Panel builders join hundreds of control wires in each cabinet. They need a push-in feed-through terminal block for 2.5 mm² wire: one wire in, one wire out, both reached from the cabinet's front. Solid and ferruled wires go in by hand. A screwdriver opens the clamp for bare flexible wire and for removal, without touching live metal. The joint is never retightened. This version is blue, for neutral conductors.

The blocks stand side by side on a rail. A flat end plate for the row may be sold separately.

| Item | Target or limit |
|---|---|
| Volume | 2,000,000 a year |
| Factory cost | €0.25 at most |
| Pitch | 5.2 mm, fixed by existing bridges |
| Length across the rail | 55 mm at most |
| Height with rail | 42 mm at most |
| Mass | 8 g at most |
| Rail, IEC 60715 TH 35-7.5 | 35 ± 0.3 mm wide, lips 1 mm thick; on by hand, off with a screwdriver |
| Wire | solid 0.14 to 4 mm², flexible 0.2 to 2.5 mm²; gauge A3 (2.4 mm) |
| Wire end | 8 to 10 mm bare or sleeved; ferrule collars to 4.7 mm |
| Pull on 2.5 mm² wire | 50 N |
| Release force | 30 N at most |
| Current | 24 A, with 0.77 W loss at most; 300 A for 1 s |
| Insulation | 800 V, 8 kV impulse; to the rail 8 mm clearance, 10 mm creepage |
| Safety | IP20 in a closed row; flame class V-0 |
| Temperature | −25 to 55 °C ambient, 45 K rise at most |
| Accessories | bridge pins for two openings of 2.3 × 1.8 mm, 4.5 mm apart; 2 mm test probe; marker tag for a 6.5 mm groove |

**Design reasoning**

## What 5.2 mm of pitch leaves

The pitch is the hardest limit. A 4.7 mm ferrule collar needs a mouth about 4.8 mm wide, so only 0.4 mm of the width is left for walls.

The other cases that size parts are:
- 300 A for one second, which sets the copper section.
- A clamp that never gets retightened, so plastic must not carry its main force.
- A rail that varies by 0.6 mm in width.
- 800 V to an earthed rail, which sets the height of the live metal.

## Choices at the limits

| Question | Option | At the brief's limits | Result |
|---|---|---|---|
| Housing sides | both closed | 0.2 mm of wall on each side of the mouth, too thin to fill reliably | rejected |
| | one closed | 0.4 mm on one side; the next block or an end plate closes the other | chosen |
| Release | blade straight on the spring | the blade touches live metal | rejected |
| | plastic button | insulates the tool | chosen |
| Clamp force | taken by the housing | plastic creeps under a constant load | rejected |
| | closed inside a metal cage | nearly all the force stays in metal | chosen |
| Conductor | brass, 2.5 mm² | 300 A heats it by about 280 K, past the melting point of polyamide | rejected |
| | copper, 2.5 mm² | about 70 K | chosen |
| Rail latch | separate steel foot | 2,000,000 more pieces a year | rejected on cost |
| | moulded with the housing | no extra piece, but high strain | chosen |

The €0.25 aim also rules out a cover and separate return springs for the buttons. That leaves six pieces of four kinds.

## Stacking the height

The housing is 48.5 mm long. Its top stands 29 mm above the rail's lips, so 36.5 mm with a 7.5 mm rail. The copper lies 10 mm above the lips. The hooks reach 6 mm down, which leaves 1.5 mm to the panel.

The wires enter 37 mm apart, with the buttons inboard of them. Two bridge shafts and the marker groove share the middle. The test hole beside the left button lands on that clamp's spring.

## One copper strip, two cages

The bar is a 1 mm strip, 4.5 mm wide. At each end a side wall folds up and carries two tabs. The outer tab is the contact face; the inner one takes the spring's heel. Nearly all the spring force therefore runs from metal to metal; unless the button is pressed or the wire pulled, the plastic post takes an estimated 2 N at most.

The narrowest section, at the fold reliefs, is 2.5 mm², equal to the rated wire. At 300 A: (119 A/mm²)² × 0.0175 µΩm ÷ 3.45 MJ/m³K ≈ 70 K in one second. The path is about 45 mm long at some 4 mm² average, so 0.2 mΩ, or 24² × 0.2 mΩ ≈ 0.12 W. The two contacts add more.

## A spring that grips and also lifts the button

Each spring is 0.3 × 3.3 mm strip, looped round a 2.6 mm post. Its moving leg slopes 14° below horizontal under the button and steepens to 37° towards the gripping edge. The shallow part lets the leg lift the button back; the steep part makes the edge bite when the wire is pulled.

The edge lies 8.45 mm from the loop's centre, 26.7° below horizontal. A full press turns the leg by about 27°, which opens 8.45 × (cos 26.7° − cos 54°) ≈ 2.6 mm. Play and bending cost some of that, so I count on 2.5 mm for the 2.4 mm gauge.

The strip must be bought in the +C1900 temper. I estimate 0.9% strain at the button's stop, above the 0.7% that ordinary 301 takes. Even this temper ends at about 1900 MPa ÷ 185 GPa ≈ 1.0%, too close for an estimate, so the new spring described at the end must also lower the strain.

## Keeping the button in

The button travels 2.15 mm, until its head lands on a step. A barb overlaps a ledge in the channel by 0.46 mm. Once the spring is in, its loop stands 0.15 mm behind the stem, so the barb can't spring clear.

## Gripping a rail of uncertain width

The right hook is rigid. The left foot is sprung, and a slot splits it into two legs, about 1 mm and 0.6 mm thick. The recess is 35.2 mm wide. A 30° ramp on the catch meets the lip's corner at a rail width of 34.55 mm, so even a 34.7 mm rail is pressed against floor and hook. To snap on, the foot opens by 1.1 mm on a 35.0 mm rail and 1.4 mm on a 35.3 mm rail.

## Making 2,000,000 a year

| Piece | Count | Material | Process | What it asks of the shape |
|---|---|---|---|---|
| Housing | 1 | PA6 V0, blue | injection moulding | opens across the width, one slide from the top; 0.5° draft |
| Current bar | 1 | copper ETP, tinned | progressive stamping | one thickness, 0.8 mm inside radii, reliefs at folds |
| Leg spring | 2 | stainless spring steel 301 | stamping and multi-slide forming | 1.45 mm inside radii; 5° overbend for preload |
| Push button | 2 | PA6 V0, green | injection moulding | parted in its middle plane, one slide from the top |

One spring and one button serve both ends. Both moulded pieces have their gate in a 0.5 mm deep dimple, so the stub disturbs neither the pitch nor the button's travel. No finished parts are bought in, only strip and resin.

## Assembly from two directions

1. Lay the housing open side up and snap both buttons in from the top.
2. Squeeze each spring and slide it on to its post.
3. Hold the buttons down and the spring heels back, then press the bar in. Barbs on its inner tabs bite into the housing and hold it.
4. Work the buttons; test continuity and insulation.

## Check against the brief

| Target | Verdict |
|---|---|
| Volume | not shown yet. The processes suit it, with two moulded and two stamped kinds of piece, but a block every 16 s round the clock needs cavities, cycle times and assembly stations worked out |
| Cost | not costed; the open side, moulded foot and shared pieces serve it. Material, scrap, machine time and assembly must be added up against €0.25 before tools are ordered |
| Pitch | met, 5.2 mm |
| Length, height | met, 48.5 mm and 36.5 mm |
| Mass | met, under 7 g |
| Rail | to be tested; estimated foot strain is 2.2% on a 35.0 mm rail and 2.8% on 35.3 mm, just below the 3% I would allow. Legs a third thicker would reach 3.7% on the widest rail (3.7% × 0.75 ≈ 2.8%). The thinner legs have less than half the stiffness of those, so both the strain and the hold on the rail need testing. Once seated, the catch reaches less than 1 mm behind the lip |
| Wire range, gauge A3 | to be tested, including push-in by hand with the thinnest and thickest wires; about 0.1 mm margin on the gauge |
| Wire end | met for bare ends with insulation to 4.35 mm across: about 10 mm of depth, and an 8 mm end passes the edge by about 0.7 mm. Missed for 8 mm sleeves with a square 4.7 mm collar, which stop short of the edge and need a 10 mm sleeve. The funnel, open-sided all the way, must take that collar about 1.8 mm deeper before release and stand 0.3 mm further from the button, to leave 0.4 mm of wall between them. The contact face must move out with it, as a 2.4 mm sleeve would otherwise stand 0.2 mm into the metal, so this has to be worked out together with the new spring; until then such a wire may not be gripped and can come out live |
| 50 N pull | unlikely with this spring, and to be tested; it needs an effective friction of about 0.86 at the edge, where steel on copper gives about 0.5 without a bite |
| Release force | to be tested; estimate 20 N. The button returns by itself only up to a friction of about 0.35 |
| 24 A, 0.77 W | to be tested; estimate 0.35 to 0.6 W |
| 300 A for 1 s | to be tested; about 70 K in the bar |
| Clearance, creepage | clearance met for the bar: 10 mm straight to the rail. Creepage met between blocks: the base's hollow adds 2 × 2.1 mm, so about 14 mm. Along a flat end plate it is barely over 10 mm, so the tolerances must be worked out and the bar raised if they use that up. To be tested with a bridge fitted, as the wells for its pins reach down to 6.3 mm above the level of the lips; if the air path round their closed floors is under 8 mm, they must become shallower |
| 800 V, 8 kV | to be tested; the back wall is 0.6 mm behind the bar and 0.4 mm at the mouths |
| IP20 | to be tested, with the open side covered |
| V-0 | to be tested; the resin grade is V-0, but that rating must hold at walls of 0.4 mm |
| Temperature | to be tested: the rise at 24 A against 45 K, the plastic at up to 55 + 45 = 100 °C, the voltage drop after repeated heating, as nobody retightens the joint, and the foot and barbs at −25 °C, where PA6 is more brittle |
| Accessories | met: two 2.3 × 1.8 mm windows 4.5 mm apart, a 2.3 × 2.6 mm probe hole, a 6.5 mm groove |

The weakest point is the clamp force, an estimated 8 N on 2.5 mm² wire. That is low for this kind of clamp. Thicker strip in the same loop would lose its preload at full opening, so before release the spring must get thicker strip in a larger loop and a longer leg, flatter from loop to edge but still steep at its end, with the button pressing further out on it: at the present lever, the 30 N release force allows only 8 N × 30 ÷ 20 = 12 N of clamp force. The 6.5 mm of length and 5.5 mm of height still free give it room, but an 8 mm end must still pass the edge. The pull and voltage-drop tests stay conditions for release, as a live wire could slip out. The model has neither the new spring nor the deeper funnel yet: it still has the shallower funnel close to the button, and the present spring with the button pressing at the present lever.

design.py (build123d, millimetres) builds the pieces and their assembly, and ends with product, the parts list, where each made piece names the folder of its shop programs. Its other words: bodies: what moves as one, the first standing still; joins: how the copies of a body hold; joints: a tree, each at 0 in the pose drawn; flexible: thin and springy; stops: copies that meet at the end of a range; followers: pushed along until they touch; order: each copy with the way it comes from, and how far; show: about six seconds of the product at work; stands: false if it is held, hung or bolted down; mounted: what a wall, door or bench holds; limbs: a latch, tab or flap that bends as part of its piece; yearly: how many are made in a year; spec: the ratings, loads, sizes and flows of such a product; tools: tool points with their payload.

FILE: design.py
"""Push-in feed-through terminal block, 2.5 mm2, 800 V, 24 A, for a 35 mm top-hat rail."""
from math import cos, degrees, radians, sin, tan

from build123d import *


# x runs from the middle of the block, y from its open side, z from the tips of the hooks.
# Corners of outlines are (x, z) or (x, z, radius).
LENGTH, WIDTH, TOP = 48.5, 5.2, 35
END = LENGTH / 2
DRAFT = 0.5
RIM = 0.8
DEPTH = 4.6  # of the chambers, to the back wall
MID = 2.55  # plane of buttons and shafts
LOW_RIBS = 2.4  # set back from the open side
WEB_Y, WEB = 2.1, 1.0  # the base's web
PLAY = 0.1  # a side at the cages; half of it at the inner tabs, which locate the bar, and half as much again at the buttons
LEAD_IN = 0.25  # at the bar's seats, the posts and the contact tabs
EJECTOR_D, EJECTOR_MARK = 1.2, 0.05
EJECTORS = [(-20.8, 34.2), (-16.1, 34.2), (10.7, 34.2), (16.1, 34.2), (20.8, 34.2), (0.4, 32.7), (-4.85, 28.2), (-0.6, 23.7),
            (-0.3, 19.1), (-7.1, 13.3), (-2.6, 13.3), (-22.9, 17.4)]

# Foot for the IEC 60715 TH 35 rail
RAIL_Z, RAIL_RECESS, LIP_SLOT, CATCH = 6, 35.2, 1.15, 1.3
RAIL_X, LIP_Z = RAIL_RECESS / 2, RAIL_Z - LIP_SLOT
RAIL_LIP, RAIL_GRIP, RAMP = 1, 34.55, 30  # a ramp on the sprung catch meets the lip's corner at this width, and draws the rail against floor and hook
RAMP_X = RAIL_X - RAIL_GRIP + (LIP_SLOT - RAIL_LIP) / tan(radians(RAMP))
RAMP_Z = LIP_Z + (RAIL_X + RAMP_X) * tan(radians(RAMP))
FOOT_Z, FOOT_SWING = 12.3, 11  # root of the sprung foot, and the degrees that free the widest rail's lip

# Grips: side, radius, x and z of the waist, ridges
GRIPS = [(-1, 13, 23.5, 18.7, 5), (1, 19, 23.4, 17.4, 8)]
RIDGE_R, RIDGE_PITCH = 0.33, 1.25

# Wire funnels
FUNNEL_X, FUNNEL_Y, MOUTH = 18.5, 2.4, (5.3, 4.8)
SLOT_W, SLOT_Z = 2.6, 28.5  # the slot runs on until the wall before the funnel is thick enough to fill
SOCKET_Z = 27.2  # where insulation stops, so that an 8 mm end passes the gripping edge
# Sections (y, z, length, width): an oval for the 4.7 collar of a 2.5 mm2 ferrule to DIN 46228-4, then a round for its cone, for slimmer collars and for insulation
FUNNEL = [(FUNNEL_Y, TOP, *MOUTH), (FUNNEL_Y, 33.8, 5, 4.78), (FUNNEL_Y, 29, 4.9, 4.7), (MID, SLOT_Z, 4.4, 4.4), (MID, SOCKET_Z, 4.35, 4.35)]
THROAT, THROAT_R, THROAT_Y, THROAT_Z = 3, 0.9, 2.6, 25.9  # square; clears gauge A3 of IEC 60947-1

# Test hole, bridge shafts, marker groove
TEST_X, TEST_HOLE, TEST_WALL_R, TEST_FLOOR = 10.7, (2.3, 2.6), 1.65, 27  # for a 2 mm probe, which lands on the spring's loop
BRIDGE_X, SHAFT_PITCH, SHAFT_TOP = -4.85, 4.5, 29.3
SHAFT_XS = [BRIDGE_X - SHAFT_PITCH / 2, BRIDGE_X + SHAFT_PITCH / 2]
SHAFT_ARMS = [(3.6, 2.4), (2.5, 3.8)]
SADDLE_R = 1.2  # in the rib between the shafts
WELL, WELL_Z = (2.2, 2), 12.3  # for the tips of a bridge's pins
SHAFTS_START, SHAFTS_END = BRIDGE_X - 4.1, BRIDGE_X + 4.1
MARKER_X = 4.95

# Current bar
BAR_T, BAR_R = 1, 0.8
BAR_Y, BAR_Z, BAR_HALF = 0.1, 16, 10.2
BAR_TOP = BAR_Z + BAR_T
BEND_R = BAR_R + BAR_T
CAGE_IN, CAGE_OUT, CAGE_TOP = 9.55, 20.7, 25.2
WALL_IN, WALL_OUT = CAGE_IN + BEND_R, CAGE_OUT - BEND_R  # the fold ends where the tabs' bends begin
FOLD, FOLD_FLAT = 80, 1  # the stepped fold is two bends with a flat between
FOLD_Y = BAR_Y + BEND_R + FOLD_FLAT * cos(radians(FOLD))  # the reliefs end here, and leave the section of the rated wire
WALL_Z = BAR_Z + BEND_R + FOLD_FLAT * sin(radians(FOLD))
TAB_Z, HEEL_TAB_TOP, TAB = 18.8, 22.7, 2.6
CONTACT_X = CAGE_OUT - BAR_T
THROAT_X = CONTACT_X + PLAY - THROAT / 2  # the throat's outer wall stands behind the contact face, so the wire lies on metal alone
NOTCH_X, NOTCH_W, NOTCH_Z = 14.95, 2, 22.8
WINDOW = (2.3, 1.8)
CORNER = 0.4
PINCH = 0.02  # interference under the housing's two toes, which the draft raises to 0.1 at the back wall
TOOTH_Y, TOOTH_L, TOOTH_H = 2.9, 1.2, 0.4  # a barb on each inner tab bites 0.25 into the step above it

# Leg spring: slopes in degrees below the horizontal
POST_X, POST_Z, POST_D = 12.3, 26.5, 2.6
SPRING_T, SPRING_R = 0.3, 1.45
SPRING_SLOPE = 60  # of the line between its two legs
SPRING_W, SPRING_Y = 3.3, 2.85
ARM, ARM_SLOPE = 0.55, 80
PEDAL, PEDAL_SLOPE = 1.9, 14  # nearly level under the button, so that it lifts the button without wedging it
LEG_SLOPE = 37  # steeper again, so that the edge bites
NECK, NECK_SLOPE = 0.7, 25
BACK_SLOPE, HEEL, HEEL_W = 128, 1.2, 1  # the fixed leg tapers evenly from the loop to a heel that lies on the inner tab's face
EDGE_CHAMFER = 0.55  # clears the bend of the contact tab; on both corners, as one spring serves both cages
PRELOAD, LEG_SWING = 5, 28  # degrees
SPRING_MID = SPRING_R + SPRING_T / 2
LOOP_X = POST_X + POST_D / 2 - SPRING_R  # the loop leans on its post, so no play eats the preload
HEEL_X, GRIP_X = CAGE_IN + BAR_T + SPRING_T / 2 - LOOP_X, CONTACT_X - LOOP_X
arm, pedal, leg, neck, back = map(radians, (ARM_SLOPE, PEDAL_SLOPE, LEG_SLOPE, NECK_SLOPE, BACK_SLOPE))
KNEE_X = SPRING_MID * (2 * sin(arm) - sin(pedal)) + ARM * cos(arm)
KNEE_Z = SPRING_MID * (2 * cos(arm) - cos(pedal)) - ARM * sin(arm)
LEG = (GRIP_X - KNEE_X - PEDAL * cos(pedal) - SPRING_MID * (sin(leg) - sin(pedal)) - SPRING_T / 2 * sin(leg)) / cos(leg)
BACK = (HEEL_X - NECK * cos(neck) - SPRING_MID * (2 * sin(back) - 2 * sin(neck) - 1)) / cos(back)
HEEL_Z = 2 * SPRING_MID * (cos(back) - cos(neck)) - NECK * sin(neck) - BACK * sin(back) - HEEL
TAPER_SLOPE = 135  # where on the loop the strip reaches its full width
TAPER_Z = -SPRING_MID * cos(radians(TAPER_SLOPE))
BETWEEN_LEGS = 1.2  # an x that the fixed leg does not reach
SPRING_STEPS = [(HEEL, 90 - BACK_SLOPE), (BACK, BACK_SLOPE - NECK_SLOPE), (NECK, NECK_SLOPE - ARM_SLOPE - 180),
                (ARM, ARM_SLOPE - PEDAL_SLOPE), (PEDAL, PEDAL_SLOPE - LEG_SLOPE), (LEG, 0)]

# Push button
BUTTON_X, HEAD_L, BUTTON_W = 13.4, 3.8, 3.8
HEAD_H, STROKE = 3.35, 2.15  # the stroke opens the clamp by 2.5
STOP_X, STOP_Z = 13.4, TOP - HEAD_H - STROKE  # the step in the channel that the head lands on
STEM, BARB, TIP_R, NOSE_SLOPE = 1.25, 0.55, 0.4, 50
SLIT, SLIT_Z = 0.7, 33.3  # lengthens the stem, which bends as the barb snaps in
LEDGE_Z = 28.45
BARB_X = BUTTON_X + HEAD_L / 2 + BARB
TIP_X = BARB_X - TIP_R
TIP_Z = POST_Z + KNEE_Z + (LOOP_X + KNEE_X - TIP_X) * tan(pedal) + (TIP_R + SPRING_T / 2) / cos(pedal)  # the tip lies on the spring

# Chambers
CEILING_Z, ROOF_Z = 18.6, CAGE_TOP + 0.25
SHELF_Z = 15.2  # underside of the shelf that the bar lies on
MOAT_X, MOAT_Z = 21.6, 14.9  # air gap between a cage and the grip, for creepage
HOLLOW_TOP, RIB_X0, RIB_X1, RIB_Z = 29.6, 6, 6.8, 19.5  # the ribbed hollow under the marker groove

# The gates lie in dimples, so that their stubs touch neither the next block nor the button's channel
GATE_SINK, GATE_TAPER = 0.5, 10
HOUSING_GATE, HOUSING_DIMPLE_D = (MARKER_X, WIDTH - GATE_SINK, 30.7), 1.3
BUTTON_GATE, BUTTON_DIMPLE_D = (12.6, BUTTON_W / 2 - GATE_SINK, 33.7), 0.9


def outline(corners):
    """A face through the corners, rounded where they have a radius."""
    with BuildSketch() as face:
        with BuildLine():
            FilletPolyline([c[:2] for c in corners], radius=[c[2] if len(c) == 3 else 0 for c in corners], close=True)
        make_face()
    return face.sketch


def mirrored(corners, about=0):
    return [(2 * about - x, *rest) for x, *rest in reversed(corners)]


def drafted(sketch, plane, depth):
    """The sketch sunk behind the plane (before it if depth is negative), narrowing by the draft."""
    solids = []
    for face in sketch.faces():
        with BuildPart() as prism:
            extrude(plane * face, depth, dir=-plane.z_dir)
            draft(prism.faces().filter_by(plane, reverse=True), plane, -DRAFT if depth > 0 else DRAFT)
        solids += prism.solids()
    return solids


def strip(start, heading, steps, radius, thickness):
    """Section of a strip bent to that inside radius: each step is a straight length and the angle of the bend after it."""
    at, way = Vector(start), Vector(1, 0).rotate(Axis.Z, heading)
    with BuildSketch() as face:
        with BuildLine() as centre:
            for length, angle in steps:
                if length:
                    at = Line(at, at + way * length) @ 1
                if angle:
                    at = JernArc(at, way, radius + thickness / 2, angle) @ 1
                    way = way.rotate(Axis.Z, angle)
        trace(centre.wire(), thickness)
    return face.sketch


def gate_dimple(gate, diameter):
    """A flat floor round the gate, widening out to the face."""
    with BuildPart() as dimple:
        with BuildSketch(Plane(gate, z_dir=(0, 1, 0))):
            Circle(diameter / 2)
        extrude(amount=GATE_SINK, taper=-GATE_TAPER)
    return dimple.part


def side_view():
    """The housing's outline, with its marker grooves, rigid hook, sprung foot and grips."""
    shoulder = [(23.05, TOP, 0.3), (23.05, 34.1, 0.3), (21.55, 34.1, 0.4), (22.7, 27.7, 0.5), (23.5, 27.7, 0.4), (END, 28.3, 0.2)]
    marker_lip = [(8.2, 31.85, 0.2), (8.2, 32.6, 0.2), (7.65, 33.1, 0.2), (8.5, 33.95, 0.3), (8.95, 33.55, 0.3), (9.85, 33.55, 0.4)]
    hook = [(END, 7.2, 1.5), (20.3, 0, 1.8), (17.9, 0, 1.8), (16.55, 2.2, 4),
            (RAIL_X - CATCH, LIP_Z - 0.1, 0.2), (RAIL_X, LIP_Z, 0.15), (RAIL_X, RAIL_Z, 0.1)]
    foot = [(-15.45, RAIL_Z, 0.4), (-13.85, FOOT_Z, 0.7), (-15.95, FOOT_Z, 1), (-RAIL_X, RAIL_Z, 2), (-RAIL_X, RAMP_Z, 0.4),
            (RAMP_X, LIP_Z), (CATCH - RAIL_X, LIP_Z, 0.1), (CATCH - RAIL_X, 3.3, 1.5), (-18.2, 0, 1.8), (-END, 0.3, 0.8), (-END, 4.1, 0.8),
            (-22.8, 4.1, 0.6), (-22.5, 3.2, 0.5), (-22.9, 2.5, 0.4), (-22.9, 1.6, 0.5), (-20.9, 1.6, 0.7), (-20.9, 6.5, 6),
            (-19.3, 12.7, 1.2), (-END, 12.7, 1.3)]
    # The chamfer beside the test hole is narrow, to leave that a wall
    middle = [(-9.1, TOP, 0.1), (SHAFTS_START, 33.7, 1), (SHAFTS_START, SHAFT_TOP),
              (SHAFTS_END, SHAFT_TOP), (SHAFTS_END, 33.8, 2), (-0.4, 34.8, 0.15), (0.05, 34.8, 0.15)]
    with BuildSketch() as view:
        add(outline(shoulder + hook + foot + mirrored(shoulder) + middle + mirrored(marker_lip, MARKER_X) + marker_lip + [(9.85, TOP, 0.2)]))
        # The slot that parts the sprung foot into two legs, thin enough to bend over the widest rail
        add(outline([(-18.84, FOOT_Z, 0.5), (-17.07, FOOT_Z, 0.5), (-18.42, 6.6, 6), (-18.65, 4.2, 0.8), (-17.9, 3.1, 0.8),
                     (-18.5, 1.45, 0.8), (-20.3, 1.45, 0.7), (-20.3, 6.6, 6)]), mode=Mode.SUBTRACT)
        for side, radius, x, z, ridges in GRIPS:
            span = degrees(RIDGE_PITCH * (ridges - 1) / radius)
            with Locations((side * (x + radius), z)):
                Circle(radius, mode=Mode.SUBTRACT)
                with PolarLocations(radius, ridges, 90 + 90 * side - span / 2, span, endpoint=True):
                    Circle(RIDGE_R)
    return view.sketch


def end_walls():
    """What the pockets leave standing behind the grips, with the bosses that the ejectors push on."""
    with BuildSketch() as walls:
        for side, radius, x, z, _ in GRIPS:
            with Locations((side * (x + radius), z)):
                Circle(radius + RIM)
        with Locations((-22.9, 17.4), (23.2, 20.6), (23.5, 13.3)):
            Circle(0.75)
    return walls.sketch


def base_pocket():
    """The hollow between the shelf and the rim of the base."""
    wall = END - RIM
    over_foot = [(-20.3, SHELF_Z), (-20.6, 14.95), (-wall, 14.95), (-wall, 13.5, 0.5), (-20.5, 13.5, 2), (-19.5, 13.25, 2), (-12.75, 13.25, 1.1)]
    in_hook = [(-14.35, 6.9, 0.3), (18.55, 6.9, 1), (18.55, 4.1, 0.6), (17.3, 3.8, 0.3), (18.3, 0.95, 0.9), (19.85, 0.95, 0.9), (wall, 7.4, 1)]
    under_shelf = [(wall, SHELF_Z), (11.4, SHELF_Z, 0.3), (11.4, 14.1, 0.4), (-0.1, 14.1, 0.3), (-0.3, 11.4, 0.9), (-9, 11.4, 0.9), (-9.3, SHELF_Z, 0.5)]
    with BuildSketch() as pocket:
        add(outline(over_foot + in_hook + under_shelf))
        add(end_walls(), mode=Mode.SUBTRACT)
        with Locations((18.1, SHELF_Z + 0.1)):
            Circle(0.45, mode=Mode.SUBTRACT)
    return pocket.sketch


def chambers():
    """The rooms that open to the side: cages, springs, bar and the ribbed hollow."""
    tab, rib, barb = CAGE_IN - PLAY / 2, CAGE_OUT + PLAY, BARB_X + PLAY
    wall, toe, step = END - RIM, BAR_TOP - PINCH, HEEL_TAB_TOP + 0.15
    moat = [(MOAT_X, BAR_Z, 0.2), (MOAT_X, MOAT_Z), (wall, MOAT_Z), (wall, 27, 0.4), (22.4, 27.15, 0.4), (21.7, 28, 0.3), (21.1, 27, 0.3),
            (MOAT_X, 26.5, 0.3), (MOAT_X, 18.4, 0.2), (rib, 18.4, 0.2)]
    cage = [(rib, ROOF_Z, 0.2), (barb, ROOF_Z, 0.2), (barb, LEDGE_Z), (10.3, LEDGE_Z, 2), (10.3, step), (tab, step)]
    over_bar = [(tab, CEILING_Z), (1.2, CEILING_Z), (0.4, toe, 0.3), (SHAFTS_END, toe, 0.2), (SHAFTS_END, CEILING_Z),
                (-8.85, CEILING_Z), (-8.85, toe), (-tab, toe)]
    under_bar = [(0.1, BAR_Z), (0.1, 15, 0.3), (10.5, 15, 0.3), (10.6, BAR_Z)]
    keyhole = [(BRIDGE_X + 0.45, BAR_Z), (BRIDGE_X + 0.45, 15, 2), (BRIDGE_X + 0.65, WELL_Z, 0.55)]
    high_rib = [(3.2, CEILING_Z, 0.4), (RIB_X1, CEILING_Z, 0.5), (RIB_X1, 26.6, 0.3), (RIB_X0, 26.6, 0.3), (RIB_X0, RIB_Z, 0.2), (3.2, RIB_Z, 0.4)]
    low_ribs = [(0, BAR_TOP), (WALL_IN, BAR_TOP), (WALL_IN, POST_Z), (8.8, POST_Z), (8.8, RIB_Z), (RIB_X1, RIB_Z),
                (RIB_X1, TOP), (RIB_X0, TOP), (RIB_X0, RIB_Z), (0, RIB_Z)]
    with BuildSketch() as hollow:
        add(outline([(1.2, CEILING_Z), (1.2, 18), (10, 18), (10, step), (9.6, step), (9.6, 27.7, 2), (10.9, 28.8, 0.3),
                     (10.9, HOLLOW_TOP, 0.5), (0.4, HOLLOW_TOP, 1), (0.4, 19.6, 0.5), (1.6, 19.6, 0.3), (1.6, 19, 0.3)]))
        add(outline(high_rib), mode=Mode.SUBTRACT)
    with BuildSketch() as deep:
        add(hollow.sketch)
        add(outline(low_ribs), mode=Mode.SUBTRACT)
        with Locations((7.8, 24.3)):
            Rectangle(3, 0.6, mode=Mode.SUBTRACT)
        add(outline(moat + cage + over_bar + mirrored(moat + cage)))
        add(end_walls(), mode=Mode.SUBTRACT)
        add(outline(under_bar))
        add(outline(keyhole + mirrored(keyhole, BRIDGE_X)))
    return drafted(deep.sketch, Plane.XZ, DEPTH) + drafted(hollow.sketch, Plane.XZ, LOW_RIBS)


def level(z):
    return Plane((0, MID, z))


def top_openings():
    """Wire funnels, button channels, test hole and bridge shafts."""
    with BuildSketch() as channels:
        with Locations((-BUTTON_X, 0), (BUTTON_X, 0)):
            Rectangle(HEAD_L + 3 * PLAY, BUTTON_W + 3 * PLAY)
        with Locations((-TEST_X, 0), (TEST_X, 0)):
            Circle(TEST_WALL_R, mode=Mode.SUBTRACT)
    with BuildSketch() as stem_slots:
        add(channels.sketch)
        Rectangle(2 * STOP_X, WIDTH, mode=Mode.SUBTRACT)
    with BuildSketch() as shafts:
        with Locations([(x, 0) for x in SHAFT_XS]):
            for size in SHAFT_ARMS:
                Rectangle(*size)
    with BuildSketch() as guide:
        with Locations((SHAFT_XS[0] - SHAFT_ARMS[0][0] / 2, 0)):
            RectangleRounded(0.45, 2, 0.2)
    with BuildSketch() as throats:
        with Locations((-THROAT_X, THROAT_Y - MID), (THROAT_X, THROAT_Y - MID)):
            RectangleRounded(THROAT, THROAT, THROAT_R)
    with BuildPart() as openings:
        for side in (-1, 1):
            for y, z, length, width in FUNNEL:
                with BuildSketch(Plane((side * FUNNEL_X, y, z))):
                    Ellipse(length / 2, width / 2)
            with BuildSketch(Plane((side * THROAT_X, THROAT_Y, THROAT_Z))):
                Circle(THROAT / 2 - PLAY)
            loft(ruled=True)
        add(drafted(throats.sketch, level(SOCKET_Z), SOCKET_Z - CAGE_TOP))
        with BuildSketch(Plane.YZ.offset(SHAFT_XS[0])), Locations((MID, SHAFT_TOP + 0.3)):
            Circle(SADDLE_R)
        extrude(amount=SHAFT_PITCH)
        with BuildSketch(level(TOP)), Locations((-TEST_X, 0)):
            Ellipse(TEST_HOLE[0] / 2, TEST_HOLE[1] / 2)
        with BuildSketch(level(TEST_FLOOR)), Locations((-TEST_X, 0)):
            Ellipse(TEST_HOLE[0] / 2 - 0.07, TEST_HOLE[1] / 2 - 0.2)
        loft()
        add(drafted(channels.sketch, level(TOP), TOP - STOP_Z))
        add(drafted(stem_slots.sketch, level(TOP), TOP - LEDGE_Z + 0.3))
        add(drafted(shafts.sketch, level(SHAFT_TOP), SHAFT_TOP - CEILING_Z + 0.3))
        add(drafted(guide.sketch, level(TOP), TOP - SHAFT_TOP + 0.5))
    return openings.part


def wells():
    with BuildSketch() as pins:
        with Locations([(x, 0) for x in SHAFT_XS]):
            Rectangle(*WELL)
    return drafted(pins.sketch, level(CEILING_Z + 0.3), CEILING_Z + 0.3 - WELL_Z)


def side_recesses():
    """The shallower hollows of the open side: base, funnel slots, grooves, the dish in the web and the ejectors' marks."""
    with BuildSketch() as slots:
        with Locations((-FUNNEL_X, TOP), (FUNNEL_X, TOP)):
            RectangleRounded(SLOT_W, 2 * (TOP - SLOT_Z), 1.1)
    with BuildSketch() as grooves:
        add(outline([(-10.85, 34.3, 0.3), (-9.7, 34.3, 0.5), (-9.7, 28.4, 0.5), (-9.3, 27.7, 0.3), (-9.3, 26.7, 0.15), (-10.85, 29, 0.5)]))
        with Locations((BRIDGE_X, 23.9)):
            RectangleRounded(1.2, 6.9, 0.2)
    with BuildSketch() as nicks:  # over the contact tabs; they stop short of the throats
        add(outline([(CAGE_OUT + PLAY, 26.1, 0.2), (20.1, 26.1, 0.2), (19.3, CAGE_TOP - PLAY), (CAGE_OUT + PLAY, CAGE_TOP - PLAY)]))
        mirror(about=Plane.YZ)
    with BuildSketch() as marks:
        with Locations(EJECTORS):
            Circle(EJECTOR_D / 2)
    with BuildSketch() as dish:
        with Locations((3.7, 10.2)):
            SlotOverall(5.1, 4.2, rotation=90)
            Rectangle(5, 4.8, mode=Mode.INTERSECT)
    return (drafted(base_pocket(), Plane.XZ, WEB_Y) + drafted(dish.sketch, Plane.XZ, WEB_Y + 0.4)
            + drafted(slots.sketch, Plane.XZ, 1.8) + drafted(grooves.sketch, Plane.XZ, 0.5)
            + drafted(nicks.sketch, Plane.XZ, 0.7) + drafted(marks.sketch, Plane.XZ, EJECTOR_MARK))


def lead_ins():
    """The chamfers on shelf, toes and ribs that guide the bar and its tabs into their seats."""
    with BuildPart() as chamfers:
        with BuildSketch(Plane.XZ):
            with Locations((0, BAR_Z + BAR_T / 2)):
                Rectangle(2 * CONTACT_X, BAR_T + 2 * LEAD_IN)
            with Locations([(side * (CAGE_IN + CAGE_OUT) / 2, (CEILING_Z + HEEL_TAB_TOP) / 2) for side in (-1, 1)]):
                Rectangle(CAGE_OUT - CAGE_IN + 2 * (PLAY + LEAD_IN), HEEL_TAB_TOP - CEILING_Z + 2 * (PLAY + LEAD_IN))
        extrude(amount=-2.5 * LEAD_IN, taper=30)
    return chamfers.solids()


def back_recess():
    with BuildSketch() as pocket:  # keeps the base's web thin
        add(base_pocket())
        with Locations((-END, SHELF_Z - 1), (END, BAR_Z)):
            Rectangle(6.6, 5.8, mode=Mode.SUBTRACT)
    with BuildSketch() as core_out:  # against sink beside the marker groove
        with Locations((9.8, 31.55)):
            RectangleRounded(1.5, 2.2, 0.5)
    closed_side = Plane.XZ.offset(-WIDTH)
    return (drafted(pocket.sketch, closed_side, WEB_Y + WEB - WIDTH) + drafted(core_out.sketch, closed_side, WEB - WIDTH)
            + gate_dimple(HOUSING_GATE, HOUSING_DIMPLE_D).solids())


def spring_posts():
    """The posts that the springs' loops bear on, each with a tail and a tapered nose."""
    with BuildSketch() as posts:
        with Locations((POST_X, POST_Z)):
            Circle(POST_D / 2)
            add(outline([(-0.6, -1), (0.75, -1.7, 0.4), (0.9, -0.5)]))
        mirror(about=Plane.YZ)
    with BuildPart() as standing:
        add(drafted(posts.sketch, Plane.XZ.offset(-DEPTH), -SPRING_W - PLAY))
        with BuildSketch(Plane.XZ.offset(SPRING_W + PLAY - DEPTH)), Locations((-POST_X, POST_Z), (POST_X, POST_Z)):
            Circle((POST_D - PLAY) / 2)
        extrude(amount=2 * LEAD_IN, taper=30)
    return standing.solids()


def make_housing():
    with BuildPart() as housing:
        add(drafted(side_view(), Plane.XZ, WIDTH))
        for room in [*chambers(), *side_recesses(), *lead_ins(), *back_recess(), *wells(), top_openings()]:
            add(room, mode=Mode.SUBTRACT)
        add(spring_posts())
    return housing.part


def make_current_bar():
    wall_y = BAR_Y + BAR_T / 2
    with BuildPart() as bar:
        # Floor and side wall of a cage
        with BuildSketch(Plane.YZ.offset(WALL_IN)):
            add(strip((DEPTH, BAR_Z + BAR_T / 2), 180, [(DEPTH - FOLD_Y, -FOLD), (FOLD_FLAT, FOLD - 90), (CAGE_TOP - WALL_Z, 0)], BAR_R, BAR_T))
        extrude(amount=WALL_OUT - WALL_IN)
        with BuildSketch(Plane.XZ), Locations((NOTCH_X, CAGE_TOP)):
            RectangleRounded(NOTCH_W, 2 * (CAGE_TOP - NOTCH_Z), CORNER)
        extrude(amount=-MID, mode=Mode.SUBTRACT)
        # The contact tab, and the tab behind the spring's heel
        for x, heading, turn, top in ((WALL_OUT, 0, 90, CAGE_TOP), (WALL_IN, 180, -90, HEEL_TAB_TOP)):
            with BuildSketch(Plane.XY.offset(TAB_Z)):
                add(strip((x, wall_y), heading, [(0, turn), (TAB, 0)], BAR_R, BAR_T))
            extrude(amount=top - TAB_Z)
        # The contact face's top edge, rolled over by the punch and tumbled, leads the wire in
        contact_face = bar.faces().filter_by(Axis.X).sort_by(Axis.X)[-2]
        chamfer(contact_face.edges().sort_by(Axis.Z)[-1], LEAD_IN)
        with BuildSketch(Plane.YZ.offset(CAGE_IN)), Locations((TOOTH_Y, HEEL_TAB_TOP)):
            Polygon((0, 0), (TOOTH_L, 0), (0, TOOTH_H), align=None)
        extrude(amount=BAR_T)
        mirror(about=Plane.YZ)
        # The link, with the windows for plug-in bridges
        end = [(BAR_HALF, BAR_Y, CORNER), (BAR_HALF, FOLD_Y, BAR_R), (WALL_IN, FOLD_Y), (WALL_IN, DEPTH)]
        with BuildSketch(Plane.XY.offset(BAR_Z)):
            add(outline(end + mirrored(end)))
            with Locations([(x, MID) for x in SHAFT_XS]):
                RectangleRounded(*WINDOW, CORNER, mode=Mode.SUBTRACT)
        extrude(amount=BAR_T)
    return bar.part


def make_leg_spring():
    """About the axis of its loop, with x running between its legs. It is sketched as it stands in the right-hand cage."""
    side, end = (plane.rotated((0, -SPRING_SLOPE, 0)) for plane in (Plane.XZ, Plane.YZ))
    with BuildPart() as spring:
        with BuildSketch(side):
            add(strip((HEEL_X, HEEL_Z), 90, SPRING_STEPS, SPRING_R, SPRING_T))
        extrude(amount=SPRING_W / 2, both=True)
        chamfer(spring.faces().sort_by(Axis.X)[-1].edges().sort_by(SortBy.LENGTH)[:2], EDGE_CHAMFER)
        with BuildSketch(end.offset(BETWEEN_LEGS)):
            Polygon((HEEL_W / 2, HEEL_Z + HEEL), (HEEL_W / 2, HEEL_Z), (SPRING_W, HEEL_Z), (SPRING_W / 2, TAPER_Z), align=None)
            mirror(about=Plane.YZ)
        extrude(amount=-3 * SPRING_MID, mode=Mode.SUBTRACT)
    return spring.part


def button_hollows():
    """The tool's slot and dimple, and the flute that clears the test hole's wall."""
    with BuildPart() as hollows:
        with BuildSketch(Plane.XZ), Locations((BUTTON_X, TOP)):
            Trapezoid(1.6, 1, 60, rotation=180)
        extrude(amount=BUTTON_W / 2, both=True)
        with Locations((BUTTON_X, 0, TOP)):
            Cone(0.5, 0.85, 0.35, align=(Align.CENTER, Align.CENTER, Align.MAX))
        with Locations((TEST_X, 0, TOP)):
            Cone(TEST_WALL_R + 0.12, TEST_WALL_R + 0.16, HEAD_H + 1, align=(Align.CENTER, Align.CENTER, Align.MAX))
    return hollows.part


def make_push_button():
    """As it sits at the right: its barb snaps under the ledge and is locked there by the spring's loop; its tip lies on the spring."""
    inner, outer = BUTTON_X - HEAD_L / 2, BUTTON_X + HEAD_L / 2
    stem, under = outer - STEM, TOP - HEAD_H
    nose = TIP_Z - TIP_R / tan(radians(90 - NOSE_SLOPE) / 2)
    profile = outline([(inner, TOP, 0.15), (inner, under, 0.3), (stem - SLIT, under), (stem - SLIT, SLIT_Z, 0.3), (stem, SLIT_Z, 0.3),
                       (stem, nose + (BARB_X - stem) * tan(radians(NOSE_SLOPE)), 0.8), (BARB_X, nose, TIP_R),
                       (BARB_X, LEDGE_Z), (outer, LEDGE_Z), (outer, TOP, 0.15)])
    with BuildPart() as button:
        add(drafted(profile, Plane.XZ, BUTTON_W / 2))
        mirror(about=Plane.XZ)
        add(button_hollows(), mode=Mode.SUBTRACT)
        add(gate_dimple(BUTTON_GATE, BUTTON_DIMPLE_D), mode=Mode.SUBTRACT)
    return button.part


if __name__ == "__main__":
    spring, button = make_leg_spring(), make_push_button()
    assembly = Compound(children=[
        Location() * make_housing(),  # Housing-1
        Location() * make_current_bar(),  # Current bar-1
        Location((-LOOP_X, SPRING_Y, POST_Z), (0, -SPRING_SLOPE, 180)) * spring,  # Leg spring-1
        Location((LOOP_X, SPRING_Y, POST_Z), (0, SPRING_SLOPE, 0)) * spring,  # Leg spring-2
        Location((0, MID, 0), (0, 0, 180)) * button,  # Push button-1
        Location((0, MID, 0)) * button,  # Push button-2
    ])

CLAMPS = [(1, "left"), (2, "right")]
product = {
    "name": "Push-in feed-through terminal block",
    "yearly": 2000000,
    "pieces": {
        "Housing": {"folder": "housing", "material": "PA6 V0", "finish": "#0080ab plastic"},
        "Current bar": {"folder": "current_bar", "material": "copper ETP", "finish": "tin"},  # half-hard strip
        "Leg spring": {"folder": "leg_spring", "material": "stainless spring steel 301", "finish": "stainless steel", "flexible": True},  # 1.4310 +C1900, stress relieved after forming
        "Push button": {"folder": "push_button", "material": "PA6 V0", "finish": "#62a05a plastic"},
    },
    "bodies": {"block": ["Housing-1"], **{f"{side} button": [f"Push button-{n}"] for n, side in CLAMPS}},
    # The bar is held by its two barbs. A button is snapped under its ledge, still slides, and is kept there by the spring's loop
    "joins": [["Current bar-1", "Housing-1", "press"], *[[f"Push button-{n}", "Housing-1", "snap"] for n, _ in CLAMPS]],
    "joints": [{"name": f"{side} push", "type": "slide", "on": "block", "moves": f"{side} button", "at": [(-1) ** n * BUTTON_X, MID, TOP],
                "axis": [0, 0, -1], "range": [0, STROKE]} for n, side in CLAMPS],
    "stops": [{"joint": f"{side} push", "at": at, "between": [f"Push button-{n}", "Housing-1"]}
              for n, side in CLAMPS for at in (0, STROKE)],
    "limbs": [
        *[{"name": f"{side} leg", "of": f"Leg spring-{n}", "box": [[-2, -SPRING_W, 0], [GRIP_X + 1, SPRING_W, GRIP_X]],
           "at": [(-1) ** n * LOOP_X, SPRING_Y, POST_Z], "axis": [0, (-1) ** n, 0], "range": [0, LEG_SWING]} for n, side in CLAMPS],
        {"name": "rail latch", "of": "Housing-1", "box": [[-END - 1, -1, -1], [-15.7, WIDTH + 1, 11.5]],
         "at": [-RAIL_X, WIDTH / 2, FOOT_Z], "axis": [0, 1, 0], "range": [0, FOOT_SWING]},
    ],
    "followers": [{"joint": f"{side} leg", "between": [f"{side} leg", f"Push button-{n}"], "toward": -1} for n, side in CLAMPS],
    "order": [
        {"put": ["Housing-1"]},
        {"put": ["Push button-1", "Push button-2"], "from": [0, 0, 1], "travel": 12},
        # Each spring goes on its post squeezed. Its pressed button and a finger on its heel, under the inner tab, hold it so until the bar is home
        {"put": ["Leg spring-1", "Leg spring-2"], "from": [0, -1, 0], "travel": 8},
        {"put": ["Current bar-1"], "from": [0, -1, 0], "travel": 8},
    ],
    "show": [
        {"move": {"left push": STROKE}, "seconds": 1}, {"move": {"left push": 0}, "seconds": 1},
        {"move": {"right push": STROKE}, "seconds": 1}, {"move": {"right push": 0}, "seconds": 1},
        {"move": {"rail latch": FOOT_SWING}, "seconds": 1}, {"move": {"rail latch": 0}, "seconds": 1},
    ],
    "stands": False,
    "mounted": ["Housing-1"],
    # IP20 holds once the next block or an end plate covers the open side; the loss is the most allowed
    "spec": {"size": [LENGTH, WIDTH, TOP], "grams": 6.4, "mates": [["Housing-1", "DIN foot"]],
             "swap": {"pull": [0, 0, 1], "grip": "Housing-1", "release": "rail latch", "live": False, "tools": True},
             "volts": 800, "amps": 24, "hz": 50, "ka": 0.3, "bil_kv": 8, "watts_lost": 0.77, "ip": 20},
}
